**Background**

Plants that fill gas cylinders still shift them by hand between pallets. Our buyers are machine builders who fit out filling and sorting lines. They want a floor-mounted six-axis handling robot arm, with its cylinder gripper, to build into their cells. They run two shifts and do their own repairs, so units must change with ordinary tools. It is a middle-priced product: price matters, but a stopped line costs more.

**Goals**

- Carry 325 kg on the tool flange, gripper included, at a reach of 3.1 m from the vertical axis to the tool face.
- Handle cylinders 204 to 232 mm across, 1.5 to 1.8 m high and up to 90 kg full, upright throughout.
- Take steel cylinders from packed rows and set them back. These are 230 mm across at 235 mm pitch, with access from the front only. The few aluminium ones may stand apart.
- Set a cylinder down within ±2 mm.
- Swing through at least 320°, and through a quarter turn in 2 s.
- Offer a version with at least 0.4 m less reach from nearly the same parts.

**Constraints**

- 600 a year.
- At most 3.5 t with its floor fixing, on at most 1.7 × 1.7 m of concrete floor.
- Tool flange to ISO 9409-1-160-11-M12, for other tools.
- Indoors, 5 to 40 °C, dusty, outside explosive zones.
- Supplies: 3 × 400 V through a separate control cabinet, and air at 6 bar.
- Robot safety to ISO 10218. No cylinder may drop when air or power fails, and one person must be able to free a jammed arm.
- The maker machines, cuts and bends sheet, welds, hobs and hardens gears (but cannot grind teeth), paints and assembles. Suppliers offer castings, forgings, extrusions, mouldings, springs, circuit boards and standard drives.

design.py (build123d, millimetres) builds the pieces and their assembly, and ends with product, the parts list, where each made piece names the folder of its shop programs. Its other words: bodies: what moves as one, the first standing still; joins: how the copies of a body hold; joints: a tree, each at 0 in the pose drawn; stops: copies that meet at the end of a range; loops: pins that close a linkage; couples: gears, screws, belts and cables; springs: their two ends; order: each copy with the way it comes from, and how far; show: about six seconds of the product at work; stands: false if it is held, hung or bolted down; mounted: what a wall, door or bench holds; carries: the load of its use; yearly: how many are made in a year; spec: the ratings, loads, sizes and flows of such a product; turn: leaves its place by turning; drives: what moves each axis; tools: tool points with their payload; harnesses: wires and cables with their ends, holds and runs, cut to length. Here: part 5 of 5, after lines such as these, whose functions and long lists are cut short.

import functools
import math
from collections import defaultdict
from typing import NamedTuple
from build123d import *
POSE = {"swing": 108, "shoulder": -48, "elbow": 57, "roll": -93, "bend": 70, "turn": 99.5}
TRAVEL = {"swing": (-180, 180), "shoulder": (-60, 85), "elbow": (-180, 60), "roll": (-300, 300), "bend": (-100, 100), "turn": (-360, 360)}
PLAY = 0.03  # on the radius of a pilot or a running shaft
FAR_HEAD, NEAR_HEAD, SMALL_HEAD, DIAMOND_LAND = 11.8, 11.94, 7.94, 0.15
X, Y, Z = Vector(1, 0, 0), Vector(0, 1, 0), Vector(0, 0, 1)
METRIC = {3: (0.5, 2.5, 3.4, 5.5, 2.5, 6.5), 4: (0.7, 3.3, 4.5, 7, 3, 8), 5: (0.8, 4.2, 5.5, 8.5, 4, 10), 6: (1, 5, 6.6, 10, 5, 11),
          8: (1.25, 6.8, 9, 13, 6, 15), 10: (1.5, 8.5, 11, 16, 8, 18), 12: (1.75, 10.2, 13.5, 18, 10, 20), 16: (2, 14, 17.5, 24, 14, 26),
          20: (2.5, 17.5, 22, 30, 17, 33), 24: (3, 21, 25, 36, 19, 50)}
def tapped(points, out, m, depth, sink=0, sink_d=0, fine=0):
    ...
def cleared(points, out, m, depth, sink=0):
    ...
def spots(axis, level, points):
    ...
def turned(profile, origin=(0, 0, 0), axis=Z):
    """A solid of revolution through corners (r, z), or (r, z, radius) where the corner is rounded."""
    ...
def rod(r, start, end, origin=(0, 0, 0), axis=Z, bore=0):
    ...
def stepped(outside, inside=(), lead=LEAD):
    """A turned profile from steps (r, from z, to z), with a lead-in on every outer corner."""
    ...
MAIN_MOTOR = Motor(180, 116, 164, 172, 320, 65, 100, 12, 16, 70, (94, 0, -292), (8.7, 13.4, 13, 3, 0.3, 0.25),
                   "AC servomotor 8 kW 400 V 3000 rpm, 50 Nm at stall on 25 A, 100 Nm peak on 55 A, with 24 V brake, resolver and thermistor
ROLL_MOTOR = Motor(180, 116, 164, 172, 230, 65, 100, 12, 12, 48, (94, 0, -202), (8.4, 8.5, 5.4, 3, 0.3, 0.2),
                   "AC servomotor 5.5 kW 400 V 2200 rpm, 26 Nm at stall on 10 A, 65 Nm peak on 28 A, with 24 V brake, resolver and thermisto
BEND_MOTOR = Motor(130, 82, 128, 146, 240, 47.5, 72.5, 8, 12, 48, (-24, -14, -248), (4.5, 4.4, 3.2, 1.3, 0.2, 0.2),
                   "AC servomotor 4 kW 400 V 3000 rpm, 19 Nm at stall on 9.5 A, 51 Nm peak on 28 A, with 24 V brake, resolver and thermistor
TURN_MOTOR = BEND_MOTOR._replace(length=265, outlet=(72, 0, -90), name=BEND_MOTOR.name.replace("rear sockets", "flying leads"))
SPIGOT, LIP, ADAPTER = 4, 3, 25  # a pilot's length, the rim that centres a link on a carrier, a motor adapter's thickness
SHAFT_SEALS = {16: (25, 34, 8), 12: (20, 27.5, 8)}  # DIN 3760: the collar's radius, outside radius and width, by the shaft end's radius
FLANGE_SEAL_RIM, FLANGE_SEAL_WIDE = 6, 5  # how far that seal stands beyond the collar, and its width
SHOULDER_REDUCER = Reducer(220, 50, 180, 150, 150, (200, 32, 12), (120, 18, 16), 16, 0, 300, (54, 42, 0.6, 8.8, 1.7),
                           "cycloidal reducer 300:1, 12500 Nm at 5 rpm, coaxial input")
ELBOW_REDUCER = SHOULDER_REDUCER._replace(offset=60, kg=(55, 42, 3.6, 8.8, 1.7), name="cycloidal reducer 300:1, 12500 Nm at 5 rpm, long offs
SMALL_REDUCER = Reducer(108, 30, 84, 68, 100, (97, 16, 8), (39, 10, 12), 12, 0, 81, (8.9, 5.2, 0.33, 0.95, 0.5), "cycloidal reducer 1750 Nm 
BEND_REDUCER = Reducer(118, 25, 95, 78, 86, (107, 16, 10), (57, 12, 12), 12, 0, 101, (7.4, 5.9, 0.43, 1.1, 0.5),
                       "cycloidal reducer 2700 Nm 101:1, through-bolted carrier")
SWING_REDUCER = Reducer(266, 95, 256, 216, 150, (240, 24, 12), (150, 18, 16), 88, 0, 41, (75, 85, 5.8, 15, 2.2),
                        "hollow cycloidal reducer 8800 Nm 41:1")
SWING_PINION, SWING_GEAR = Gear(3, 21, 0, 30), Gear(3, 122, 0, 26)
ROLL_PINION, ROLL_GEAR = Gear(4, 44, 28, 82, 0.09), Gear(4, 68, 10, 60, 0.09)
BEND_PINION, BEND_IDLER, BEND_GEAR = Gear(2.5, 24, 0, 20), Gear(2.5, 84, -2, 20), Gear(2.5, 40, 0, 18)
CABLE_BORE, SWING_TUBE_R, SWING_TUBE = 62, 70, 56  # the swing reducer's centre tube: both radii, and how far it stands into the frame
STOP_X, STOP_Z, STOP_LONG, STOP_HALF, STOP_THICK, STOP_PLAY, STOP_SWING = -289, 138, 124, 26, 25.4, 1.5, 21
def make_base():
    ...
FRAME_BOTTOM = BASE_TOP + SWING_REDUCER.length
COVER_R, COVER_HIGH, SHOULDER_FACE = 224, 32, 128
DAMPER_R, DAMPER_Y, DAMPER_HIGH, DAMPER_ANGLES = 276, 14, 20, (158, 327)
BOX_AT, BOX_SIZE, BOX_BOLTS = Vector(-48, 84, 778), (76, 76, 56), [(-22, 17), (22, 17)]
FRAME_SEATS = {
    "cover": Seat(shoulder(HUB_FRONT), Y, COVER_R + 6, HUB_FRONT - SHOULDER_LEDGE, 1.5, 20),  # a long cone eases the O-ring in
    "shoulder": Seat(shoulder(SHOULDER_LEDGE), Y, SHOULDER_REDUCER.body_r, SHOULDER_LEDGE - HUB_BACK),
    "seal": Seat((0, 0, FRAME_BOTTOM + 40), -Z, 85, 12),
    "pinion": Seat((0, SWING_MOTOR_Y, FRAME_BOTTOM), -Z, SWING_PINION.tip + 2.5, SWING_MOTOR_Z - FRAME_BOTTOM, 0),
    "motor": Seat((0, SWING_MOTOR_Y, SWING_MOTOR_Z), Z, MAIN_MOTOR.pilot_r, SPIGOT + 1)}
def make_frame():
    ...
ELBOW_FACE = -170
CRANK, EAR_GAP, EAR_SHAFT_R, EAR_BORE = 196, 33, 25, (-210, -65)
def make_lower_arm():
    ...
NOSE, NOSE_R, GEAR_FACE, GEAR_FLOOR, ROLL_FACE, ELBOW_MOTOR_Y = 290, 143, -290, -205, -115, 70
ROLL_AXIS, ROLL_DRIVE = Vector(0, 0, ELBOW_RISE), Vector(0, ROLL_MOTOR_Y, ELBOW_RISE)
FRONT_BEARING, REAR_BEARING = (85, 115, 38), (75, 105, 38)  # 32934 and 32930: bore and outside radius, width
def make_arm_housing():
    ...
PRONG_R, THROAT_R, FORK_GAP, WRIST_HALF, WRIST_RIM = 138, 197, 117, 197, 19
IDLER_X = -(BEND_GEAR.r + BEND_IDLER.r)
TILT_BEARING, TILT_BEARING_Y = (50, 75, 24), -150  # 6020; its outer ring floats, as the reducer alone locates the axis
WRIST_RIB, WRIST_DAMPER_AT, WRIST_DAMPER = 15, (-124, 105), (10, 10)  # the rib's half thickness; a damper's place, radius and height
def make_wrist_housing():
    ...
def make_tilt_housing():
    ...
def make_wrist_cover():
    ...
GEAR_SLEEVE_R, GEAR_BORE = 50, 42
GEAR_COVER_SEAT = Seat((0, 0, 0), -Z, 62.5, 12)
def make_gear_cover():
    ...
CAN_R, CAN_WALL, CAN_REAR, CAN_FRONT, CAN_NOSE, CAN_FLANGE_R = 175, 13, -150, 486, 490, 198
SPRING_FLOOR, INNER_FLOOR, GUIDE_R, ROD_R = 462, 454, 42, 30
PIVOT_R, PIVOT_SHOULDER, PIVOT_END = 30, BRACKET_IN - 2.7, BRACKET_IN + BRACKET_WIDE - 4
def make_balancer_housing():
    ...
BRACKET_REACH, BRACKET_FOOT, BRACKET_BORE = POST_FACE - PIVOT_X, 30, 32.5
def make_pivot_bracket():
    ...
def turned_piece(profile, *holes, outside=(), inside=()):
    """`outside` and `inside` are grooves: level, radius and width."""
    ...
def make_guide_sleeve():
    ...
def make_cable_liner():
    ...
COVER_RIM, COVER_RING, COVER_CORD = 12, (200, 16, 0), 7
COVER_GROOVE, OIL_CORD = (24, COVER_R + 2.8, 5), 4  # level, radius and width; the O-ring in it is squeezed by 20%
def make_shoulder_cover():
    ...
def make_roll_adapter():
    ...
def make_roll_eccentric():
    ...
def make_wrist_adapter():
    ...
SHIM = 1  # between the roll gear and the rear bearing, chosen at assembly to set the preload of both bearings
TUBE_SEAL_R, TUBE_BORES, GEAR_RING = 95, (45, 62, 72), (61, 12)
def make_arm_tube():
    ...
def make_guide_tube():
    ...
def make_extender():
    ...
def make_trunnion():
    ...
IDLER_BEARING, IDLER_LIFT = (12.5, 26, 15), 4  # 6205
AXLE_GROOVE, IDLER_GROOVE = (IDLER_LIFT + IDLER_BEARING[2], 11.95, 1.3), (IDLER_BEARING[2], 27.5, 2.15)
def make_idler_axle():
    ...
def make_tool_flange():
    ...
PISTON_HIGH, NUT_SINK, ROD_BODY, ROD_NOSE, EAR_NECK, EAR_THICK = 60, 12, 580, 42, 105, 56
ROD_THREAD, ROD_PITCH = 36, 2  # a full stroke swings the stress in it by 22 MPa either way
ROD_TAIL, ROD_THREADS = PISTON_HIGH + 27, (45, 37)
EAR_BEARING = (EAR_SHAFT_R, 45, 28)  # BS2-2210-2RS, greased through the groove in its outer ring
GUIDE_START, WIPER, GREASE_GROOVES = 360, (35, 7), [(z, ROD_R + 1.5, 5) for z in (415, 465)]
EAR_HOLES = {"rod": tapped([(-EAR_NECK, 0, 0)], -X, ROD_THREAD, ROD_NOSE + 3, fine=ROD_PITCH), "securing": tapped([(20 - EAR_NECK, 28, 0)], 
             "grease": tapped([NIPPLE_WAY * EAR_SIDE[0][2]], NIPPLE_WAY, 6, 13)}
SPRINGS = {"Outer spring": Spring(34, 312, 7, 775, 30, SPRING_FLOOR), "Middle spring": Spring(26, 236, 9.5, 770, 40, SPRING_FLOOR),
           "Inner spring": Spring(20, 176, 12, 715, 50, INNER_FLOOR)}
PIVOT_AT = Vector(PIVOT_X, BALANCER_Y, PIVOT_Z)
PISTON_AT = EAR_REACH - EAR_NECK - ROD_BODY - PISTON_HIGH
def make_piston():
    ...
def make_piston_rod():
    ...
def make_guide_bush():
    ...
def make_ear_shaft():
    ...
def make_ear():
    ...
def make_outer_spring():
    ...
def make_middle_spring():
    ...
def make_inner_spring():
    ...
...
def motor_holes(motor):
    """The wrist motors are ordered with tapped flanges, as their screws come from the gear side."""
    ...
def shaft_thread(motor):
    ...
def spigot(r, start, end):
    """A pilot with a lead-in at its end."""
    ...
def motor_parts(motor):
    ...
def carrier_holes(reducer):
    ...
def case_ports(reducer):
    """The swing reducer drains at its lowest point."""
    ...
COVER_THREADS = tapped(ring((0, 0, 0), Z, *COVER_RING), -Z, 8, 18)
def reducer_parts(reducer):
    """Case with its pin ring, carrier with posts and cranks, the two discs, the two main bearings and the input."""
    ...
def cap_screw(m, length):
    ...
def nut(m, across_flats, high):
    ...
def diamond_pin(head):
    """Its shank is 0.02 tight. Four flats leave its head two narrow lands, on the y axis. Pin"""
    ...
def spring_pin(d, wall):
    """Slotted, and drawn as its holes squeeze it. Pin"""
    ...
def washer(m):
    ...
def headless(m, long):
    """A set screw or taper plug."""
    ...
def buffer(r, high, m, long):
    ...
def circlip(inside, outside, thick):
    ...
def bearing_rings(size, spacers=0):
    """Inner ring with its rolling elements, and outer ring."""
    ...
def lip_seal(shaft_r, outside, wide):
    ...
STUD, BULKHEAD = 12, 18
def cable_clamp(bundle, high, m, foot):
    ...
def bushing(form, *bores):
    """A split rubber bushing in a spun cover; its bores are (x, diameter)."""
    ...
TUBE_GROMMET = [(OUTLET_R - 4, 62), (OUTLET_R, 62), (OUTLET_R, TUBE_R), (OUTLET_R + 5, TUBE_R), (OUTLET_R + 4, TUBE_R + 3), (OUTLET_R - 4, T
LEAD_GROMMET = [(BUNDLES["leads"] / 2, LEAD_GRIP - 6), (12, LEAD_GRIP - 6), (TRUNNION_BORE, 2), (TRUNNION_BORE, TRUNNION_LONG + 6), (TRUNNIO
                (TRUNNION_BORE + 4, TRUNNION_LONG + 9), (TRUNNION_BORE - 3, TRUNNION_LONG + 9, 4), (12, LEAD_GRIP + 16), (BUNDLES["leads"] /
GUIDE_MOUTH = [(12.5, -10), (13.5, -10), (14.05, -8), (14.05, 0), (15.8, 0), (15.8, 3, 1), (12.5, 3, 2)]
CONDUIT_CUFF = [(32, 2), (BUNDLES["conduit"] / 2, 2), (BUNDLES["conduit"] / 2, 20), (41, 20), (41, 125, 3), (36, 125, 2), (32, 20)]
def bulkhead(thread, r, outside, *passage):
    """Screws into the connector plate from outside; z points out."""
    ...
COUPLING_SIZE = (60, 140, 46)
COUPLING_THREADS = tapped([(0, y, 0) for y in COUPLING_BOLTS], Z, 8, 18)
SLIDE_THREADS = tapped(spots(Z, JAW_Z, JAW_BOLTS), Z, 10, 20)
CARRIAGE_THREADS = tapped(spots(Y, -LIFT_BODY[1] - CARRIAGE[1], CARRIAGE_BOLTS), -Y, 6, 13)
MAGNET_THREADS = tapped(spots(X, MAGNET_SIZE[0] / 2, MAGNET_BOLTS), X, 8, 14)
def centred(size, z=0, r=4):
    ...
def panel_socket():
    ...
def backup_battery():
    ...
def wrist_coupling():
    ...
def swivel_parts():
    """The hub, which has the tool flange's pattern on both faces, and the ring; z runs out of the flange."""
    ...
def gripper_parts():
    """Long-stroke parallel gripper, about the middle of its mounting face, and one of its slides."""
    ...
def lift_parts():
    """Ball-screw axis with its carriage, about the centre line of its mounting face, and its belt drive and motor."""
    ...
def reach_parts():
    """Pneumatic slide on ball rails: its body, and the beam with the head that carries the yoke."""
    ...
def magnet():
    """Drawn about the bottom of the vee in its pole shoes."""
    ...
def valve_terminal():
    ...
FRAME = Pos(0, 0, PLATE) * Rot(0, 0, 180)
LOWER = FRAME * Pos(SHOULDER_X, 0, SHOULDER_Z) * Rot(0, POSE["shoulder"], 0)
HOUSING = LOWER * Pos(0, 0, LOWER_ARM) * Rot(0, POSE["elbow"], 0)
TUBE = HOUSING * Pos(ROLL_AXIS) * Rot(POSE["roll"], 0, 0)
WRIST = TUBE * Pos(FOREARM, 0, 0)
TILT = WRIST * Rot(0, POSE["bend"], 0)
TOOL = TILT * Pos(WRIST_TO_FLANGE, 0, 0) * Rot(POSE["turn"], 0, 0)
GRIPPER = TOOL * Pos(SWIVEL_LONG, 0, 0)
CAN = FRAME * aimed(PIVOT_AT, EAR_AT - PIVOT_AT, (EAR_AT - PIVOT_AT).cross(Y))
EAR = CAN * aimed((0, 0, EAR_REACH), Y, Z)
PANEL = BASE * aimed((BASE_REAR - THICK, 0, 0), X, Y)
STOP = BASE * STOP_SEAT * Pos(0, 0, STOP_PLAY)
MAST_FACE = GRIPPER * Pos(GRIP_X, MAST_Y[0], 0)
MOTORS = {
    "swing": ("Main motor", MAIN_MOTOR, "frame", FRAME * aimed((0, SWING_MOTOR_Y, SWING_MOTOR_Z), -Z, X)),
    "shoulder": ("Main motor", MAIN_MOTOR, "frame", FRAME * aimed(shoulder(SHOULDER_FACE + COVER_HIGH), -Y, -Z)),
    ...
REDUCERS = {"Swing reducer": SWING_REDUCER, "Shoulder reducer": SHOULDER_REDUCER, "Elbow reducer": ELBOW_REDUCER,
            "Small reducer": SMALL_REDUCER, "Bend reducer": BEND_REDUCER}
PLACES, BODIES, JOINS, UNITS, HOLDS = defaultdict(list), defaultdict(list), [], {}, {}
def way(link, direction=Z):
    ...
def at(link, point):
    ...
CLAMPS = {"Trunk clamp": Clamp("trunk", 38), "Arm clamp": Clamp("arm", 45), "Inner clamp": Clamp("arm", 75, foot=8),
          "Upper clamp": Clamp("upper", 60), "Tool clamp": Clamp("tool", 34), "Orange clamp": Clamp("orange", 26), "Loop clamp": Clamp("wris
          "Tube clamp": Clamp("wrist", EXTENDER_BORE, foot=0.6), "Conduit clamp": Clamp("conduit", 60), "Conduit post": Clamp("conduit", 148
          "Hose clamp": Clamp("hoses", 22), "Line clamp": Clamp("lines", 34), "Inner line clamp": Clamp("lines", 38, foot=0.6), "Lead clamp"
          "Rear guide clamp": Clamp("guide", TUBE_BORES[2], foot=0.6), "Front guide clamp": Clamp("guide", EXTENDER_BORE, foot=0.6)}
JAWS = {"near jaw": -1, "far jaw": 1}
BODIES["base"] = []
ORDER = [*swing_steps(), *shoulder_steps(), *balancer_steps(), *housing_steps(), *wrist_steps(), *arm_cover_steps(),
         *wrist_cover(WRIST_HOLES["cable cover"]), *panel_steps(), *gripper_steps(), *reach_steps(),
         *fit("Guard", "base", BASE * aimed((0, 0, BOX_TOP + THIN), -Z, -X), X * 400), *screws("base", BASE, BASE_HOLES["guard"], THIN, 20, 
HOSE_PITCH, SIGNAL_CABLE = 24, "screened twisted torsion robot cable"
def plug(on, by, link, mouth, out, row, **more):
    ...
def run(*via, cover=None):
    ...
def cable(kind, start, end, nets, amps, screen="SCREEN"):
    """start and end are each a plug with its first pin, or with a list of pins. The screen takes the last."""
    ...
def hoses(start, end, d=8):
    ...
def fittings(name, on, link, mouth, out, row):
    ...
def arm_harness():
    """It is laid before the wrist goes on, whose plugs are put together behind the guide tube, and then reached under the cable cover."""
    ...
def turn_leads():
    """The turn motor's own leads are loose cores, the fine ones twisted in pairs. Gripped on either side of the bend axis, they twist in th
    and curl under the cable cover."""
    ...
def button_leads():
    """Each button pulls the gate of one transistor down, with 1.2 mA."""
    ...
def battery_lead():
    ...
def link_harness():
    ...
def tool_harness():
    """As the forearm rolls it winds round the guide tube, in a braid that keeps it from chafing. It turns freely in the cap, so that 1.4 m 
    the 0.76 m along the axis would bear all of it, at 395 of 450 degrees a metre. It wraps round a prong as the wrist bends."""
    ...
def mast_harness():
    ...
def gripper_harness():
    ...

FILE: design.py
def lower_gripper_harness():
    """The upper cylinder passes the air on, ahead of its own check valves."""
    half = GRIPPER_BODY[2] / 2
    ends = {**fittings("through", "Gripper body-1", GRIPPER, (-20, -245, -half), -Z, X), **fittings("jaws", "Gripper body-2", GRIPPER, (-20, -245, GRIPPER_ZS[1] + half), Z, X)}
    return {"name": "Lower gripper", "ends": ends, "holds": {"foot": HOLDS["foot"]}, "runs": [run(end, 258, "foot") for end in ends], "cables": hoses("through", "jaws")}


def reach_harness():
    """Two hoses work the slide, and two pass through it to switch the magnets."""
    rear, top = Vector(MAST_X[0], -52, 990), Vector(sum(REACH_X[:2]) / 2, -168, REACH_Z + REACH_HIGH[0])
    ends = {}
    for side, on, first, out, row in (("valve", "Valve terminal-1", rear, X, Z), ("slide", "Reach body-1", top, Z, Y)):
        ends |= {**fittings(f"{side} stroke", on, GRIPPER, first, out, row), **fittings(f"{side} magnets", on, GRIPPER, first + row * 2 * HOSE_PITCH, out, row),
                 f"{side} sensors": plug(on, "M8 4", GRIPPER, first + row * 4 * HOSE_PITCH, out, row)}
    runs = [run(end, length, "reach 1" if "valve" in end else "reach 3") for end, length in zip(ends, (260, 275, 295, 320, 325, 270, 265, 265, 265, 240))]
    runs += [run("reach 1", 312, "reach 2", cover="ties"), run("reach 2", 312, "reach 3", cover="ties")]
    return {"name": "Reach", "ends": ends, "holds": {name: HOLDS[name] for name in REACH_CLAMPS}, "runs": runs,
            "cables": [*hoses("valve stroke", "slide stroke", 6), *hoses("valve magnets", "slide magnets", 6),
                       cable("4x0.25 cable", ("valve sensors", 1), ("slide sensors", 1), ["+24S", "OUT", "0S", "HOME"], 0.1)]}


def magnet_hoses():
    """From the slide's head to the lower magnet, which passes the air on to the upper one."""
    half, port = MAGNET_SIZE[2] / 2, (GRIP_X - HOSE_PITCH / 2, MAGNET_FACE + 20)
    ends = {**fittings("head", "Reach beam-1", GRIPPER, (132, -255, REACH_Z - REACH_HIGH[1]), -Z, X),
            **fittings("lower", "Magnet-1", GRIPPER, (GRIP_X + HOSE_PITCH / 2, MAGNET_FACE + 60, MAGNET_ZS[0] - half), -Z, -X),
            **fittings("through", "Magnet-1", GRIPPER, (*port, MAGNET_ZS[0] + half), Z, X), **fittings("upper", "Magnet-2", GRIPPER, (*port, MAGNET_ZS[1] - half), -Z, X)}
    return [{"name": f"Magnet hose {k}", "ends": {end: ends[end] for end in (hose["from"], hose["to"])}, "runs": [run(hose["from"], length, hose["to"])], "cables": [hose]}
            for k, (hose, length) in enumerate(zip(hoses("head", "lower", 6) + hoses("through", "upper", 6), (330, 335, 128, 128)), 1)]


HARNESSES = [arm_harness(), turn_leads(), link_harness(), battery_lead(), button_leads(), tool_harness(), mast_harness(), gripper_harness(),
             lower_gripper_harness(), reach_harness(), *magnet_hoses()]

# ---------------------------------------------------------------- Bill of materials
WHITE, GREY = "#e4e4e1 paint", "#565b66 paint"
IRON, CAST_ALLOY, ALLOY, MILD = "ductile iron", "aluminium A356", "aluminium 6061-T6", "mild steel S235"
C45, TOUGH, CASE = "steel C45", "alloy steel 42CrMo4", "case-hardening steel 16MnCr5"
MADE = {
    (IRON, WHITE): ["Base", "Frame", "Shoulder cover", "Lower arm", "Balancer housing", "Balancer cover", "Pivot bracket", "Arm housing", "Arm tube",
                    "Extender", "Wrist housing", "Tilt housing"],
    (IRON, "cast iron"): ["Piston"],
    (CAST_ALLOY, WHITE): ["Gear cover", "Wrist cover"],
    ("aluminium 3003-H14", WHITE): ["Arm cover"],
    ("aluminium 3003-H14", "black paint"): ["Rear cap"],
    (CASE, "steel"): ["Swing pinion", "Swing gear", "Roll pinion", "Roll gear", "Bend pinion", "Bend idler", "Bend gear"],
    (C45, WHITE): ["Roll adapter", "Wrist adapter"],
    (C45, "steel"): ["Guide sleeve", "Trunnion", "Idler axle", "Ear", "Roll eccentric"],
    (TOUGH, "steel"): ["Tool flange", "Piston rod", "Ear shaft"],
    ("phosphor bronze", "bronze"): ["Guide bush"],
    ("spring steel", "black paint"): list(SPRINGS),
    ("structural steel S355", "#77787a paint"): ["Floor plate"],
    (MILD, GREY): ["Guard", "Connector plate", "Button plate", "Steady arm"],
    (MILD, "zinc steel"): ["Hose bracket", "Trunk bracket", "Head channel", "Parking plate", "Partition"],
    ("structural steel S355", "zinc steel"): ["Coupling bracket", "Swivel stay", "Magnet yoke"],
    ("structural steel S355", "blackened steel"): ["Swing stop"],
    ("structural steel S355", WHITE): ["Elbow stop"],
    (ALLOY, "#55564f paint"): ["Mast"],
    (ALLOY, "aluminium"): ["Tool adapter", "Jaw", "Grip bar", "Bar tie", "Guide tube"],
    ("acetal (POM)", "black plastic"): ["Steady cup", "Cable liner"],
    ("FR4", "green plastic"): ["Measurement board", "Brake board"]}
MOTOR_FINISHES = {"case": WHITE, "stator": "copper", "rotor": "steel", "brake": "blackened steel", "resolver": "black plastic", "bearing": "steel"}
REDUCER_FINISHES = {"case": WHITE, "carrier": "steel", "input": "steel", "disc": "blackened steel", "bearing": "steel"}


def threads_of(*patterns):
    return [{"male": False, "d": h.d, "pitch": h.pitch, "from": p, "to": p - h.out * h.depth} for h in patterns if h.kind == "tapped" for p in h.points]


def stud(m, long, start=0, fine=0):
    return [{"male": True, "d": m, "pitch": fine or METRIC[m][0], "from": [0, 0, start], "to": [0, 0, -long]}]


def bought(name, finish, grams, material="steel", threads=()):
    return {"bought": name, "finish": finish, "material": material, "grams": round(grams), **({"threads": threads} if threads else {})}

def bill():
    pieces = {name: {"folder": name.lower().replace(" ", "_"), "material": material, "finish": finish} for (material, finish), names in MADE.items() for name in names}
    pieces["Ear"]["threads"] = threads_of(*EAR_HOLES.values())
    pieces["Piston rod"]["threads"] = [*stud(ROD_THREAD, ROD_TAIL, ROD_THREADS[0] - ROD_TAIL, ROD_PITCH),
                                       *stud(ROD_THREAD, -ROD_BODY - ROD_NOSE, ROD_BODY + ROD_NOSE - ROD_THREADS[1], ROD_PITCH)]
    pieces |= {name: {"bought": f"ISO4762 {name[6:]}", "finish": "zinc steel"} for name in PLACES if name.startswith("Screw M")}
    pieces |= {name: {"bought": f"ISO4035 {name[9:]}", "finish": "zinc steel"} for name in PLACES if name.startswith("Lock nut M")}
    for piece, size, _, _ in MOTORS.values():
        threads = {"case": threads_of(motor_holes(size)), "rotor": threads_of(shaft_thread(size))}
        for (part, finish), kg in zip(MOTOR_FINISHES.items(), size.kg):
            pieces[f"{piece} {part}"] = bought(size.name, finish, 1000 * kg, threads=threads.get(part))
    for piece, size in REDUCERS.items():
        threads = {"case": threads_of(COVER_THREADS) if size is SHOULDER_REDUCER else threads_of(*case_ports(size)),
                   "carrier": threads_of(carrier_holes(size)) * (size is not BEND_REDUCER)}
        for (part, finish), kg in zip(REDUCER_FINISHES.items(), size.kg):
            pieces[f"{piece} {part}"] = bought(size.name, finish, 1000 * kg, threads=threads.get(part))
    for piece, name, grams in (("Front bearing", "taper roller bearing 32934", 4500), ("Rear bearing", "taper roller bearing 32930", 3900),
                               ("Tilt bearing", "sealed ball bearing 6020", 1200), ("Idler bearing", "ball bearing 6205", 130),
                               ("Ear bearing", "sealed spherical roller bearing BS2-2210-2RS with spacer rings", 900)):
        pieces |= {f"{piece} {part}": bought(name, "steel", grams * share) for part, share in (("inner", 0.65), ("outer", 0.35))}
    for piece, size, grams in (("Swing seal", "140x170x12", 120), ("Tube seal", "190x230x16", 260), ("Sleeve seal", "100x125x12", 70),
                               ("Main shaft seal", "50x68x8", 22), ("Small shaft seal", "40x55x8", 15), ("Flange seal", "50x62x5", 9)):
        pieces[piece] = bought(f"shaft seal {size} FKM", "black rubber", grams, "rubber FKM")
    pieces |= {piece: bought(f"rubber-lined pipe clamp {BUNDLES[bundle]} on M{m} post, {high} high", "blackened steel" if bundle in ("orange", "tool", "lines") else "zinc steel",
                             2 * BUNDLES[bundle] + high * m * m / 50, threads=stud(m, 1.5 * m, foot)) for piece, (bundle, high, m, foot) in CLAMPS.items()}
    gripper = "pneumatic gripper cylinder, two parallel slides 60 mm 4000 N, with sensors and piloted check valves in its ports"
    lift = "ball screw linear axis 750 mm with 400 W 230 V brake servomotor"
    swivel = "robot swivel ISO 9409-1-160: slip ring, 28 ways 250 V 5 A, and rotary union, two air ways 10 bar"
    reach = "pneumatic cylinder with a slide on two ball rails, bore 50, stroke 250, with sensors, piloted check valves and two air ways through to its head"
    return pieces | {
        "Reach body": bought(reach, "dark grey paint", 6000, "aluminium"), "Reach beam": bought(reach, "aluminium", 5500, "aluminium"),
        "Magnet": bought("air-switched bistable permanent magnet with vee pole shoes, 3400 N on a 6 mm pipe wall", "dark grey paint", 7000, threads=threads_of(MAGNET_THREADS)),
        "Swivel hub": bought(swivel, "dark grey paint", 9500, "aluminium"),
        "Swivel ring": bought(swivel, "black paint", 3500, "aluminium", threads_of(SWIVEL_THREADS)),
        "Floor bolt": {"bought": "ISO4017 M24x100"}, "Floor washer": {"bought": "ISO7089 M24"}, "Blanking screw": {"bought": "ISO4026 M8x16"},
        "Piston nut": bought("all-metal lock nut M36x2, DIN 980, class 10", "zinc steel", 400, threads=threads_of(tapped([(0, 0, 0)], -Z, ROD_THREAD, ROD_THREAD, fine=ROD_PITCH))),
        "Grease nipple": bought("flush grease nipple DIN 3405 M6", "zinc steel", 3, threads=stud(6, 6)),
        "Washer M10": {"bought": "ISO7089 M10"}, "Washer M12": {"bought": "ISO7089 M12"}, "Mast nut": {"bought": "ISO4032 M10"},
        "Keeper screw": {"bought": "ISO4017 M8x35", "finish": "zinc steel"},
        "Rod wiper": bought("rod wiper 60 x 70 x 7 NBR", "black rubber", 15, "rubber NBR"),
        "Dowel 12": {"bought": "ISO2338 12x24"}, "Dowel 8": {"bought": "ISO2338 8x16"},
        **{f"Diamond pin {head}": bought(f"hardened and ground diamond locating pin {d} x {2 * d + 2}, shank p6, head {head}", "steel", d ** 3 / 97)
           for d, head in ((12, FAR_HEAD), (12, NEAR_HEAD), (8, SMALL_HEAD))},
        "Spring pin 12": bought("slotted spring pin ISO 8752 12 x 24", "blackened steel", 13, "spring steel"),
        "Earth screw": {"bought": "ISO4762 M8x16", "finish": "zinc steel"}, "Securing screw": {"bought": "ISO4026 M10x20"},
        "Bore circlip": bought("circlip DIN 472 52 x 2", "blackened steel", 8, "spring steel") | {"flexible": True},
        "Shaft circlip": bought("circlip DIN 471 25 x 1.2", "blackened steel", 2, "spring steel") | {"flexible": True},
        "Shim ring": bought("shim ring DIN 988 150 x 180 x 1", "steel", 60),
        "Shear screw": bought("shear-off screw M12x35, class 8.8, with smooth cone head", "zinc steel", 45, threads=stud(12, 35)),
        "Lock washer": bought("serrated lock washer DIN 6798 A 8.4", "zinc steel", 1),
        "Oil plug": bought("magnetic oil plug M16x1.5 with bonded seal", "zinc steel", 35, threads=stud(16, 12, fine=1.5)),
        # Taper plugs seal in their threads, and so need no spot face on a casting.
        "Taper plug": bought("taper plug DIN 906 M16x1.5", "zinc steel", 12, threads=stud(16, 10, fine=1.5)),
        "Breather": bought("gearbox breather with splash baffle, taper thread M16x1.5", "brass", 30, "brass", stud(16, 10, fine=1.5)),
        "Level plug": bought("taper plug DIN 906 M20x1.5", "blackened steel", 19, threads=stud(20, 10, fine=1.5)),
        "Reducer plug": bought("taper plug DIN 906 M10x1", "zinc steel", 4, threads=stud(10, 8, fine=1)),
        "Cover O-ring": bought("O-ring 450 x 4 FKM", "black rubber", 33, "rubber FKM"),
        "Wrist damper": bought("polyurethane buffer 20 x 10 with M6 stud", "grey rubber", 8, "rubber PU", stud(6, 6)),
        "Cover ring": bought("O-ring 446 x 7 NBR", "black rubber", 68, "rubber NBR"),
        "Damper": bought("rubber buffer 36 x 20 with M8 stud", "black rubber", 45, "rubber NR", stud(8, STUD)),
        "Pivot bush": bought("flanged plain bush 60 x 65 x 48, PTFE on bronze", "bronze", 230, "bronze"),
        "Arm bushing": bought(f"split cable bushing {BUNDLES['arm']}", "black rubber", 95, "rubber NBR"),
        "Cap bushing": bought(f"split cable bushing with two bores, {CAP_BORES[0][1]} and {CAP_BORES[1][1]}", "black rubber", 190, "rubber NBR"),
        "Lead grommet": bought(f"split bend-relief grommet {BUNDLES['leads']} for a 52 bore", "black rubber", 70, "rubber NBR"),
        "Guide mouth": bought("push-in edge bushing for tube 32 x 2", "black plastic", 2, "PA6"),
        "Conduit cuff": bought("end sleeve for corrugated conduit 56", "black plastic", 210, "PA6"),
        "Tube grommet": bought("sleeve grommet 70 x 38", "black rubber", 45, "rubber NBR"),
        "Panel socket": bought("heavy-duty feed-through socket size 24B, six modules: 12 contacts of 40 A 830 V and 24 of 16 A 400 V, with earth and screen frame", "grey paint", 480, "aluminium"),
        "Signal socket": bought("M17 feed-through socket, 4 poles", "nickel", 45, "brass", stud(20, BULKHEAD, fine=1.5)),
        "Air inlet": bought("bulkhead push-in fitting for 8 mm hose", "nickel", 40, "brass", stud(16, BULKHEAD, fine=1.5)),
        "Backup battery": bought("primary battery pack 7.2 V 8.5 Ah, two ER26500 cells with protection fuse and lead", "black plastic", 130, "ABS"),
        "Wrist coupling": bought("motor lead coupling, M23 and M12 sockets on both sides", "aluminium", 260, "aluminium"),
        "Standoff": bought("hexagon standoff M3 x 14, male and female", "brass", 3, "brass", stud(3, 6) + threads_of(tapped([(0, 0, STANDOFF)], Z, 3, 8))),
        "Brake button": bought("momentary push button 16 mm, IP67, flat head, 24 V 2 A, with leads", "nickel", 14, "brass", stud(16, 14, fine=1)),
        "Button nut": bought("panel nut M16x1", "nickel", 3, "brass", threads_of(tapped([(0, 0, 0)], -Z, 16, 3, fine=1))),
        "Coupling box": bought("tool cable coupling box, two M23 and two M17 sockets", "black plastic", 380, "aluminium"),
        "Coupling block": bought("tool line coupling block, M23, two M17 and two air couplings", "aluminium", 900, "aluminium", threads_of(COUPLING_THREADS)),
        "Gripper body": bought(gripper, "dark grey paint", 6500, "aluminium"), "Gripper slide": bought(gripper, "steel", 1100, threads=threads_of(SLIDE_THREADS)),
        "Lift rail": bought(lift, "steel", 5500, "aluminium"), "Lift drive": bought(lift, "black paint", 4200, "aluminium"),
        "Lift carriage": bought(lift, "dark grey paint", 800, "aluminium", threads_of(CARRIAGE_THREADS)),
        "Grip sleeve": bought("polyurethane tube 32 x 60 x 240, 80 Shore A", "grey rubber", 580, "rubber PU"),
        "Valve terminal": bought("fieldbus valve terminal 24 V, six valves, check valves and pressure switch", "#2d4f86 plastic", 2400, "aluminium")}


# ---------------------------------------------------------------- Joints and drives
def hinge(name, on, moves, link, axis, **more):
    if name in TRAVEL:
        more["range"] = [end - POSE[name] for end in TRAVEL[name]]
    return {"name": name, "type": "hinge", "on": on, "moves": moves, "at": link.position, "axis": way(link, axis), **more}


def slide(name, on, link, axis, travel):
    return {"name": name, "type": "slide", "on": on, "moves": name, "at": link.position, "axis": way(link, axis), "range": travel}


def geared(follows, drive, follower, driver, between):
    return {"follows": follows, "drive": drive, "ratio": -driver.teeth / follower.teeth, "between": between}


def reduced(axis, follows, drive, ratio):
    return {"follows": follows, "drive": drive, "ratio": ratio, "unit": True, "between": [UNITS[f"{axis} reducer"][part] for part in ("input", "carrier")]}


# Rated and peak torque in N m at the joint (motor torque x ratio x about 0.85, or the reducer's rating where that is less), and degrees a second.
# Rated torque is for holding and slow moves; at top speed the motors give it only for a cycle's short strokes, watched by their thermistors.
# The balancer takes 9000 N m off the shoulder's drive at 45 degrees and 13800 at full reach. The payload includes swivel and gripper.
RATINGS = {"swing": (8800, 20000, 75), "shoulder": (12500, 24000, 60), "elbow": (12500, 24000, 60),
           "roll": (2700, 6000, 100), "bend": (2700, 6500, 100), "turn": (1300, 3500, 160)}
PAYLOAD, PISTON_STROKE = 325, 233
PISTON_BACK = CAN_REAR + SPIGOT - PISTON_AT

if __name__ == "__main__":
    def placed(piece, shape):
        return [place * shape for place in PLACES[piece]]

    front_bearing, rear_bearing, tilt_bearing, idler_bearing = map(bearing_rings, (FRONT_BEARING, REAR_BEARING, TILT_BEARING, IDLER_BEARING))
    ear_bearing = bearing_rings(EAR_BEARING, EAR_GAP - EAR_BEARING[2] / 2 - 1)
    swivel_hub, swivel_ring = swivel_parts()
    gripper_body, gripper_slide = gripper_parts()
    lift_rail, lift_carriage, lift_drive = lift_parts()
    reach_body, reach_beam = reach_parts()
    main_collar = SHAFT_SEALS[MAIN_MOTOR.shaft_r][0]
    assembly = Compound(children=[
        *placed("Base", make_base()),  # Base
        *placed("Frame", make_frame()),  # Frame
        *placed("Shoulder cover", make_shoulder_cover()),  # Shoulder cover
        *placed("Lower arm", make_lower_arm()),  # Lower arm
        *placed("Balancer housing", make_balancer_housing()),  # Balancer housing
        *placed("Balancer cover", make_balancer_cover()),  # Balancer cover
        *placed("Pivot bracket", make_pivot_bracket()),  # Pivot bracket
        *placed("Arm housing", make_arm_housing()),  # Arm housing
        *placed("Arm tube", make_arm_tube()),  # Arm tube
        *placed("Extender", make_extender()),  # Extender
        *placed("Wrist housing", make_wrist_housing()),  # Wrist housing
        *placed("Tilt housing", make_tilt_housing()),  # Tilt housing
        *placed("Piston", make_piston()),  # Piston
        *placed("Gear cover", make_gear_cover()),  # Gear cover
        *placed("Wrist cover", make_wrist_cover()),  # Wrist cover
        *placed("Arm cover", make_arm_cover()),  # Arm cover
        *placed("Rear cap", make_rear_cap()),  # Rear cap
        *placed("Swing pinion", make_swing_pinion()),  # Swing pinion
        *placed("Swing gear", make_swing_gear()),  # Swing gear
        *placed("Roll pinion", make_roll_pinion()),  # Roll pinion
        *placed("Roll gear", make_roll_gear()),  # Roll gear
        *placed("Bend pinion", make_bend_pinion()),  # Bend pinion
        *placed("Bend idler", make_bend_idler()),  # Bend idler
        *placed("Bend gear", make_bend_gear()),  # Bend gear
        *placed("Roll adapter", make_roll_adapter()),  # Roll adapter
        *placed("Roll eccentric", make_roll_eccentric()),  # Roll eccentric
        *placed("Wrist adapter", make_wrist_adapter()),  # Wrist adapter
        *placed("Guide sleeve", make_guide_sleeve()),  # Guide sleeve
        *placed("Trunnion", make_trunnion()),  # Trunnion
        *placed("Idler axle", make_idler_axle()),  # Idler axle
        *placed("Ear", make_ear()),  # Ear
        *placed("Tool flange", make_tool_flange()),  # Tool flange
        *placed("Piston rod", make_piston_rod()),  # Piston rod
        *placed("Ear shaft", make_ear_shaft()),  # Ear shaft
        *placed("Guide bush", make_guide_bush()),  # Guide bush
        *placed("Outer spring", make_outer_spring()),  # Outer spring
        *placed("Middle spring", make_middle_spring()),  # Middle spring
        *placed("Inner spring", make_inner_spring()),  # Inner spring
        *placed("Floor plate", make_floor_plate()),  # Floor plate
        *placed("Guard", make_guard()),  # Guard
        *placed("Connector plate", make_connector_plate()),  # Connector plate
        *placed("Steady arm", make_steady_arm()),  # Steady arm
        *placed("Hose bracket", make_hose_bracket()),  # Hose bracket
        *placed("Trunk bracket", make_trunk_bracket()),  # Trunk bracket
        *placed("Head channel", make_head_channel()),  # Head channel
        *placed("Parking plate", make_parking_plate()),  # Parking plate
        *placed("Coupling bracket", make_coupling_bracket()),  # Coupling bracket
        *placed("Swivel stay", make_swivel_stay()),  # Swivel stay
        *placed("Swing stop", make_swing_stop()),  # Swing stop
        *placed("Elbow stop", make_elbow_stop()),  # Elbow stop
        *placed("Mast", make_mast()),  # Mast
        *placed("Tool adapter", make_tool_adapter()),  # Tool adapter
        *placed("Jaw", make_jaw()),  # Jaw
        *placed("Grip bar", make_grip_bar()),  # Grip bar
        *placed("Bar tie", make_bar_tie()),  # Bar tie
        *placed("Button plate", make_button_plate()),  # Button plate
        *placed("Partition", make_partition()),  # Partition
        *placed("Magnet yoke", make_magnet_yoke()),  # Magnet yoke
        *placed("Guide tube", make_guide_tube()),  # Guide tube
        *placed("Cable liner", make_cable_liner()),  # Cable liner
        *placed("Steady cup", make_steady_cup()),  # Steady cup
        *placed("Measurement board", make_measurement_board()),  # Measurement board
        *placed("Brake board", make_brake_board()),  # Brake board
        *placed("Screw M12x150", cap_screw(12, 150)),  # Screw M12x150
        *placed("Screw M16x60", cap_screw(16, 60)),  # Screw M16x60
        *placed("Screw M12x35", cap_screw(12, 35)),  # Screw M12x35
        *placed("Screw M8x30", cap_screw(8, 30)),  # Screw M8x30
        *placed("Screw M12x60", cap_screw(12, 60)),  # Screw M12x60
        *placed("Screw M8x35", cap_screw(8, 35)),  # Screw M8x35
        *placed("Screw M12x30", cap_screw(12, 30)),  # Screw M12x30
        *placed("Screw M8x20", cap_screw(8, 20)),  # Screw M8x20
        *placed("Screw M12x75", cap_screw(12, 75)),  # Screw M12x75
        *placed("Screw M12x45", cap_screw(12, 45)),  # Screw M12x45
        *placed("Screw M8x25", cap_screw(8, 25)),  # Screw M8x25
        *placed("Screw M6x16", cap_screw(6, 16)),  # Screw M6x16
        *placed("Screw M12x70", cap_screw(12, 70)),  # Screw M12x70
        *placed("Screw M10x30", cap_screw(10, 30)),  # Screw M10x30
        *placed("Screw M12x90", cap_screw(12, 90)),  # Screw M12x90
        *placed("Screw M8x50", cap_screw(8, 50)),  # Screw M8x50
        *placed("Screw M8x70", cap_screw(8, 70)),  # Screw M8x70
        *placed("Screw M10x40", cap_screw(10, 40)),  # Screw M10x40
        *placed("Screw M6x20", cap_screw(6, 20)),  # Screw M6x20
        *placed("Screw M6x25", cap_screw(6, 25)),  # Screw M6x25
        *placed("Screw M8x16", cap_screw(8, 16)),  # Screw M8x16
        *placed("Screw M4x10", cap_screw(4, 10)),  # Screw M4x10
        *placed("Screw M3x6", cap_screw(3, 6)),  # Screw M3x6
        *placed("Screw M12x120", cap_screw(12, 120)),  # Screw M12x120
        *placed("Screw M6x30", cap_screw(6, 30)),  # Screw M6x30
        *placed("Screw M6x12", cap_screw(6, 12)),  # Screw M6x12
        *placed("Screw M10x35", cap_screw(10, 35)),  # Screw M10x35
        *placed("Screw M10x50", cap_screw(10, 50)),  # Screw M10x50
        *placed("Screw M12x180", cap_screw(12, 180)),  # Screw M12x180
        *placed("Lock nut M8", nut(8, 13, 4)),  # Lock nut M8
        *placed("Lock nut M20x1.5", nut(20, 30, 10)),  # Lock nut M20x1.5
        *placed("Lock nut M16x1.5", nut(16, 24, 8)),  # Lock nut M16x1.5
        *placed("Mast nut", nut(10, 16, 8.4)),  # Mast nut
        *placed("Washer M10", washer(10)),  # Washer M10
        *placed("Washer M12", washer(12)),  # Washer M12
        *placed("Main motor case", motor_parts(MAIN_MOTOR)["case"]),  # Main motor case
        *placed("Main motor stator", motor_parts(MAIN_MOTOR)["stator"]),  # Main motor stator
        *placed("Main motor rotor", motor_parts(MAIN_MOTOR)["rotor"]),  # Main motor rotor
        *placed("Main motor brake", motor_parts(MAIN_MOTOR)["brake"]),  # Main motor brake
        *placed("Main motor resolver", motor_parts(MAIN_MOTOR)["resolver"]),  # Main motor resolver
        *placed("Main motor bearing", motor_parts(MAIN_MOTOR)["bearing"]),  # Main motor bearing
        *placed("Roll motor case", motor_parts(ROLL_MOTOR)["case"]),  # Roll motor case
        *placed("Roll motor stator", motor_parts(ROLL_MOTOR)["stator"]),  # Roll motor stator
        *placed("Roll motor rotor", motor_parts(ROLL_MOTOR)["rotor"]),  # Roll motor rotor
        *placed("Roll motor brake", motor_parts(ROLL_MOTOR)["brake"]),  # Roll motor brake
        *placed("Roll motor resolver", motor_parts(ROLL_MOTOR)["resolver"]),  # Roll motor resolver
        *placed("Roll motor bearing", motor_parts(ROLL_MOTOR)["bearing"]),  # Roll motor bearing
        *placed("Bend motor case", motor_parts(BEND_MOTOR)["case"]),  # Bend motor case
        *placed("Bend motor stator", motor_parts(BEND_MOTOR)["stator"]),  # Bend motor stator
        *placed("Bend motor rotor", motor_parts(BEND_MOTOR)["rotor"]),  # Bend motor rotor
        *placed("Bend motor brake", motor_parts(BEND_MOTOR)["brake"]),  # Bend motor brake
        *placed("Bend motor resolver", motor_parts(BEND_MOTOR)["resolver"]),  # Bend motor resolver
        *placed("Bend motor bearing", motor_parts(BEND_MOTOR)["bearing"]),  # Bend motor bearing
        *placed("Turn motor case", motor_parts(TURN_MOTOR)["case"]),  # Turn motor case
        *placed("Turn motor stator", motor_parts(TURN_MOTOR)["stator"]),  # Turn motor stator
        *placed("Turn motor rotor", motor_parts(TURN_MOTOR)["rotor"]),  # Turn motor rotor
        *placed("Turn motor brake", motor_parts(TURN_MOTOR)["brake"]),  # Turn motor brake
        *placed("Turn motor resolver", motor_parts(TURN_MOTOR)["resolver"]),  # Turn motor resolver
        *placed("Turn motor bearing", motor_parts(TURN_MOTOR)["bearing"]),  # Turn motor bearing
        *placed("Swing reducer case", reducer_parts(SWING_REDUCER)["case"]),  # Swing reducer case
        *placed("Swing reducer carrier", reducer_parts(SWING_REDUCER)["carrier"]),  # Swing reducer carrier
        *placed("Swing reducer input", reducer_parts(SWING_REDUCER)["input"]),  # Swing reducer input
        *placed("Swing reducer disc", reducer_parts(SWING_REDUCER)["disc"]),  # Swing reducer disc
        *placed("Swing reducer bearing", reducer_parts(SWING_REDUCER)["bearing"]),  # Swing reducer bearing
        *placed("Shoulder reducer case", reducer_parts(SHOULDER_REDUCER)["case"]),  # Shoulder reducer case
        *placed("Shoulder reducer carrier", reducer_parts(SHOULDER_REDUCER)["carrier"]),  # Shoulder reducer carrier
        *placed("Shoulder reducer input", reducer_parts(SHOULDER_REDUCER)["input"]),  # Shoulder reducer input
        *placed("Shoulder reducer disc", reducer_parts(SHOULDER_REDUCER)["disc"]),  # Shoulder reducer disc
        *placed("Shoulder reducer bearing", reducer_parts(SHOULDER_REDUCER)["bearing"]),  # Shoulder reducer bearing
        *placed("Elbow reducer case", reducer_parts(ELBOW_REDUCER)["case"]),  # Elbow reducer case
        *placed("Elbow reducer carrier", reducer_parts(ELBOW_REDUCER)["carrier"]),  # Elbow reducer carrier
        *placed("Elbow reducer input", reducer_parts(ELBOW_REDUCER)["input"]),  # Elbow reducer input
        *placed("Elbow reducer disc", reducer_parts(ELBOW_REDUCER)["disc"]),  # Elbow reducer disc
        *placed("Elbow reducer bearing", reducer_parts(ELBOW_REDUCER)["bearing"]),  # Elbow reducer bearing
        *placed("Small reducer case", reducer_parts(SMALL_REDUCER)["case"]),  # Small reducer case
        *placed("Small reducer carrier", reducer_parts(SMALL_REDUCER)["carrier"]),  # Small reducer carrier
        *placed("Small reducer input", reducer_parts(SMALL_REDUCER)["input"]),  # Small reducer input
        *placed("Small reducer disc", reducer_parts(SMALL_REDUCER)["disc"]),  # Small reducer disc
        *placed("Small reducer bearing", reducer_parts(SMALL_REDUCER)["bearing"]),  # Small reducer bearing
        *placed("Bend reducer case", reducer_parts(BEND_REDUCER)["case"]),  # Bend reducer case
        *placed("Bend reducer carrier", reducer_parts(BEND_REDUCER)["carrier"]),  # Bend reducer carrier
        *placed("Bend reducer input", reducer_parts(BEND_REDUCER)["input"]),  # Bend reducer input
        *placed("Bend reducer disc", reducer_parts(BEND_REDUCER)["disc"]),  # Bend reducer disc
        *placed("Bend reducer bearing", reducer_parts(BEND_REDUCER)["bearing"]),  # Bend reducer bearing
        *placed("Front bearing inner", front_bearing[0]),  # Front bearing inner
        *placed("Front bearing outer", front_bearing[1]),  # Front bearing outer
        *placed("Rear bearing inner", rear_bearing[0]),  # Rear bearing inner
        *placed("Rear bearing outer", rear_bearing[1]),  # Rear bearing outer
        *placed("Tilt bearing inner", tilt_bearing[0]),  # Tilt bearing inner
        *placed("Tilt bearing outer", tilt_bearing[1]),  # Tilt bearing outer
        *placed("Idler bearing inner", idler_bearing[0]),  # Idler bearing inner
        *placed("Idler bearing outer", idler_bearing[1]),  # Idler bearing outer
        *placed("Ear bearing inner", ear_bearing[0]),  # Ear bearing inner
        *placed("Ear bearing outer", ear_bearing[1]),  # Ear bearing outer
        *placed("Swing seal", lip_seal(SWING_TUBE_R, 85, 12)),  # Swing seal
        *placed("Tube seal", lip_seal(TUBE_SEAL_R, FRONT_BEARING[1], 16)),  # Tube seal
        *placed("Sleeve seal", lip_seal(GEAR_SLEEVE_R, GEAR_COVER_SEAT.r, GEAR_COVER_SEAT.depth)),  # Sleeve seal
        *placed("Main shaft seal", lip_seal(*SHAFT_SEALS[MAIN_MOTOR.shaft_r])),  # Main shaft seal
        *placed("Small shaft seal", lip_seal(*SHAFT_SEALS[BEND_MOTOR.shaft_r])),  # Small shaft seal
        *placed("Flange seal", lip_seal(main_collar, main_collar + FLANGE_SEAL_RIM, FLANGE_SEAL_WIDE)),  # Flange seal
        *placed("Trunk clamp", cable_clamp(*CLAMPS["Trunk clamp"])),  # Trunk clamp
        *placed("Arm clamp", cable_clamp(*CLAMPS["Arm clamp"])),  # Arm clamp
        *placed("Inner clamp", cable_clamp(*CLAMPS["Inner clamp"])),  # Inner clamp
        *placed("Upper clamp", cable_clamp(*CLAMPS["Upper clamp"])),  # Upper clamp
        *placed("Tool clamp", cable_clamp(*CLAMPS["Tool clamp"])),  # Tool clamp
        *placed("Orange clamp", cable_clamp(*CLAMPS["Orange clamp"])),  # Orange clamp
        *placed("Loop clamp", cable_clamp(*CLAMPS["Loop clamp"])),  # Loop clamp
        *placed("Tube clamp", cable_clamp(*CLAMPS["Tube clamp"])),  # Tube clamp
        *placed("Conduit clamp", cable_clamp(*CLAMPS["Conduit clamp"])),  # Conduit clamp
        *placed("Conduit post", cable_clamp(*CLAMPS["Conduit post"])),  # Conduit post
        *placed("Hose clamp", cable_clamp(*CLAMPS["Hose clamp"])),  # Hose clamp
        *placed("Line clamp", cable_clamp(*CLAMPS["Line clamp"])),  # Line clamp
        *placed("Inner line clamp", cable_clamp(*CLAMPS["Inner line clamp"])),  # Inner line clamp
        *placed("Lead clamp", cable_clamp(*CLAMPS["Lead clamp"])),  # Lead clamp
        *placed("Rear guide clamp", cable_clamp(*CLAMPS["Rear guide clamp"])),  # Rear guide clamp
        *placed("Front guide clamp", cable_clamp(*CLAMPS["Front guide clamp"])),  # Front guide clamp
        *placed("Swivel hub", swivel_hub),  # Swivel hub
        *placed("Swivel ring", swivel_ring),  # Swivel ring
        *placed("Floor bolt", joined(rod(12, -100, 0), prism(36, 6, 0, 15))),  # Floor bolt
        *placed("Keeper screw", joined(rod(4, -35, 0), prism(13, 6, 0, 5.3))),  # Keeper screw
        *placed("Floor washer", joined(rod(22, 0, 4, bore=12.5))),  # Floor washer
        *placed("Blanking screw", headless(8, 16)),  # Blanking screw
        *placed("Piston nut", nut(ROD_THREAD, 55, 36)),  # Piston nut
        *placed("Grease nipple", joined(rod(3, -6, 0), prism(7, 6, 0, 3), less=[rod(1.5, 1.5, 3)])),  # Grease nipple
        *placed("Rod wiper", lip_seal(ROD_R, *WIPER)),  # Rod wiper
        *placed("Dowel 12", turned_piece(stepped([(6, 0, 24)], lead=1.2))),  # Dowel 12
        *placed("Dowel 8", turned_piece(stepped([(4, 0, 16)]))),  # Dowel 8
        *placed(f"Diamond pin {FAR_HEAD}", diamond_pin(FAR_HEAD)),  # Diamond pin 11.8
        *placed(f"Diamond pin {NEAR_HEAD}", diamond_pin(NEAR_HEAD)),  # Diamond pin 11.94
        *placed(f"Diamond pin {SMALL_HEAD}", diamond_pin(SMALL_HEAD)),  # Diamond pin 7.94
        *placed("Spring pin 12", spring_pin(12, 2.5)),  # Spring pin 12
        *placed("Earth screw", cap_screw(8, 16)),  # Earth screw
        *placed("Securing screw", headless(10, 20)),  # Securing screw
        *placed("Shear screw", turned_piece([(0, -35), (5.5, -35), (6, -34.5), (6, 0), (9, 0), (9, 3), (6, 9), (0, 9)])),  # Shear screw
        *placed("Bore circlip", circlip(23, IDLER_GROOVE[1], 2)),  # Bore circlip
        *placed("Shaft circlip", circlip(AXLE_GROOVE[1], 15, 1.2)),  # Shaft circlip
        *placed("Shim ring", joined(rod(90, 0, SHIM, bore=REAR_BEARING[0] + 0.1))),  # Shim ring
        *placed("Lock washer", joined(rod(7.5, 0, 0.8, bore=4.2))),  # Lock washer
        *placed("Taper plug", headless(16, 10)),  # Taper plug
        *placed("Breather", joined(rod(8, -10, 12), prism(17, 6, 1, 8), turned([(0, 11), (10, 11), (10, 18, 3), (0, 18)]))),  # Breather
        *placed("Level plug", headless(20, 10)),  # Level plug
        *placed("Reducer plug", headless(10, 8)),  # Reducer plug
        *placed("Oil plug", joined(rod(8, -12, 0), rod(11, 0, 5), less=[prism(8, 6, -2, 5)])),  # Oil plug
        *placed("Cover ring", Torus(COVER_R + 3, COVER_CORD / 2)),  # Cover ring
        *placed("Cover O-ring", Torus((COVER_GROOVE[1] + FRAME_SEATS["cover"].r) / 2, OIL_CORD / 2)),  # Cover O-ring
        *placed("Damper", buffer(18, DAMPER_HIGH, 8, STUD)),  # Damper
        *placed("Wrist damper", buffer(*WRIST_DAMPER, 6, 6)),  # Wrist damper
        *placed("Pivot bush", joined(rod(BRACKET_BORE, 0, 45.5, bore=PIVOT_R), rod(40, -2.5, 0, bore=PIVOT_R))),  # Pivot bush

        *placed("Arm bushing", bushing(ARM_COVER_FORM, (0, BUNDLES["arm"]))),  # Arm bushing
        *placed("Cap bushing", bushing(CAP_FORM, *CAP_BORES)),  # Cap bushing
        *placed("Tube grommet", turned_piece(TUBE_GROMMET)),  # Tube grommet
        *placed("Lead grommet", turned_piece(LEAD_GROMMET)),  # Lead grommet
        *placed("Guide mouth", turned_piece(GUIDE_MOUTH)),  # Guide mouth
        *placed("Conduit cuff", turned_piece(CONDUIT_CUFF)),  # Conduit cuff
        *placed("Panel socket", panel_socket()),  # Panel socket
        *placed("Backup battery", backup_battery()),  # Backup battery
        *placed("Wrist coupling", wrist_coupling()),  # Wrist coupling
        *placed("Signal socket", bulkhead(20, 11, 26)),  # Signal socket
        *placed("Air inlet", bulkhead(16, 10, 24, 4)),  # Air inlet
        *placed("Standoff", joined(prism(5.5, 6, 0, STANDOFF), rod(1.5, -6, 0), less=[rod(1.5, STANDOFF - 8, STANDOFF)])),  # Standoff
        *placed("Brake button", joined(rod(BUTTON_R - 1, -BUTTON_LONG, 0), rod(BUTTON_R, -14, 0), spigot(BUTTON_R + 1.5, 0, 2), rod(BUTTON_R - 2, 0, 2.5))),  # Brake button
        *placed("Button nut", nut(16, 19, 3)),  # Button nut
        *placed("Coupling box", joined(centred(BOX_SIZE, r=8), holes=[cleared(spots(Z, BOX_SIZE[2], BOX_BOLTS), Z, 8, 16, BOX_SIZE[2] - 16)])),  # Coupling box
        *placed("Coupling block", joined(centred(COUPLING_SIZE, -COUPLING_SIZE[2]), holes=[COUPLING_THREADS])),  # Coupling block
        *placed("Gripper body", gripper_body),  # Gripper body
        *placed("Gripper slide", gripper_slide),  # Gripper slide
        *placed("Lift rail", lift_rail),  # Lift rail
        *placed("Lift drive", lift_drive),  # Lift drive
        *placed("Lift carriage", lift_carriage),  # Lift carriage
        *placed("Reach body", reach_body),  # Reach body
        *placed("Reach beam", reach_beam),  # Reach beam
        *placed("Magnet", magnet()),  # Magnet
        *placed("Grip sleeve", joined(rod(PAD_R, 0, PAD_LONG, bore=BAR_R + PLAY))),  # Grip sleeve
        *placed("Valve terminal", valve_terminal()),  # Valve terminal
    ])

product = {
    "name": "Gas cylinder handling robot",
    "yearly": 600,
    "pieces": bill(),
    "bodies": BODIES,
    "joins": JOINS,
    "joints": [
        hinge("swing", "base", "frame", FRAME * Pos(0, 0, FRAME_BOTTOM), Z),
        hinge("shoulder", "frame", "lower arm", LOWER, Y),
        hinge("elbow", "lower arm", "housing", HOUSING * Pos(0, ELBOW_FACE, 0), Y),
        hinge("roll", "housing", "forearm", TUBE, X),
        hinge("bend", "forearm", "tilt", TILT, Y),
        hinge("turn", "tilt", "tool", TOOL, X),
        *[hinge(f"{axis} rotor", body, f"{axis} rotor", place, Z) for axis, (_, _, body, place) in MOTORS.items()],
        hinge("swing gear", "frame", "swing gear", FRAME * Pos(0, 0, FRAME_BOTTOM), -Z),
        hinge("roll pinion", "housing", "roll pinion", HOUSING * Pos(ROLL_DRIVE + X * ROLL_FACE), X),
        hinge("bend gear", "forearm", "bend gear", WRIST * Pos(0, WRIST_HALF, 0), Y),
        hinge("bend idler", "forearm", "bend idler", WRIST * Pos(IDLER_X, WRIST_HALF, 0), Y),
        # Only the frame's lug moves the stop, which then lies on that side.
        hinge("stop", "base", "stop", STOP, Z, range=[-STOP_SWING, STOP_SWING], holds_by="load", slack=True),
        hinge("balancer", "frame", "balancer", FRAME * Pos(PIVOT_AT), Y),
        slide("piston", "balancer", CAN, Z, [PISTON_BACK, PISTON_BACK + SPIGOT + PISTON_STROKE]),
        *[slide(body, "tool", MAST_FACE, X * -side, [0, JAW_STROKE]) for body, side in JAWS.items()],
        slide("reach", "tool", GRIPPER * Pos(REACH_X[1], MAST_MID, REACH_Z), -Y, [0, REACH_TRAVEL]),
        slide("steady", "tool", MAST_FACE * Pos(0, 0, LIFT_AT), Z, LIFT_TRAVEL)],
    "loops": [{"between": ["piston", "lower arm"], "at": EAR.position, "axis": way(EAR)}],
    "couples": [
        reduced("swing", "swing gear", "swing", SWING_REDUCER.ratio),
        geared("swing rotor", "swing gear", SWING_PINION, SWING_GEAR, ["Swing pinion-1", "Swing gear-1"]),
        reduced("shoulder", "shoulder rotor", "shoulder", -SHOULDER_REDUCER.ratio),
        reduced("elbow", "elbow rotor", "elbow", ELBOW_REDUCER.ratio),
        geared("roll pinion", "roll", ROLL_PINION, ROLL_GEAR, ["Roll pinion-1", "Roll gear-1"]),
        reduced("roll", "roll rotor", "roll pinion", -SMALL_REDUCER.ratio),
        reduced("bend", "bend gear", "bend", BEND_REDUCER.ratio),
        geared("bend idler", "bend gear", BEND_IDLER, BEND_GEAR, ["Bend idler-1", "Bend gear-1"]),
        geared("bend rotor", "bend idler", BEND_PINION, BEND_IDLER, ["Bend pinion-1", "Bend idler-1"]),
        reduced("turn", "turn rotor", "turn", SMALL_REDUCER.ratio)],
    "stops": [{"joint": "stop", "at": side * STOP_SWING, "between": ["Swing stop-1", "Base-1"]} for side in (-1, 1)],
    "springs": [{"copy": f"{piece}-1", "from": ["piston", at(CAN, Z * (PISTON_AT + spring.seat))], "to": ["balancer", at(CAN, Z * spring.floor)]}
                for piece, spring in SPRINGS.items()],
    "drives": [
        *[{"joint": axis, "by": [UNITS[f"{axis} motor"][part] for part in ("stator", "rotor")], "rated": rated, "peak": peak, "speed": speed, "brake": True}
          for axis, (rated, peak, speed) in RATINGS.items()],
        # A jaw's force is given for the upper cylinder; the lower one gives as much again.
        *[{"joint": body, "by": ["Gripper body-1", f"Gripper slide-{k}"], "rated": 2000, "peak": 2300, "speed": 150} for k, body in enumerate(JAWS, 1)],
        {"joint": "reach", "by": ["Reach body-1", "Reach beam-1"], "rated": 950, "peak": 1150, "speed": 400},
        {"joint": "steady", "by": ["Lift rail-1", "Lift carriage-1"], "rated": 700, "peak": 1800, "speed": 500, "brake": True}],
    "tools": [{"on": "Tool flange-1", "at": TOOL.position, "payload_kg": PAYLOAD}],
    "carries": [{"on": ["Tool flange-1"], "newtons": 9.81 * PAYLOAD}],
    "harnesses": HARNESSES,
    "order": ORDER,
    "stands": False,
    "mounted": ["Floor plate-1"],
    "show": [
        {"move": {"swing": -20, "shoulder": 68, "elbow": -39.5, "roll": -9.5, "bend": 4, "turn": 30}, "seconds": 1.6},
        {"move": {"reach": REACH_TRAVEL}, "seconds": 0.8},
        {"move": {"reach": 0}, "seconds": 0.8},
        {"move": {"near jaw": 40, "far jaw": 40, "steady": -350}, "seconds": 0.9},
        {"move": {"shoulder": 59, "elbow": -45, "roll": -5, "bend": 1.5, "turn": 15}, "seconds": 0.9},
        {"move": {"swing": -110}, "seconds": 1.5},
        {"move": {"shoulder": 68, "elbow": -39.5, "roll": -9.5, "bend": 4, "turn": 30}, "seconds": 0.9},
        {"move": {"near jaw": 0, "far jaw": 0, "steady": 0}, "seconds": 0.9},
        {"move": {"reach": REACH_TRAVEL}, "seconds": 0.8},
        {"move": {"reach": 0}, "seconds": 0.8}],
    "spec": {"grams": 3075000, "mates": [["Tool flange-1", "PCD 160"]],
             "flows": [{"of": "air", "bar": 6, "in": at(PANEL, (*spot, -20)), "out": at(PANEL, (*spot, BULKHEAD - 2)), "bore": 7} for spot in AIR_INLETS]},
}
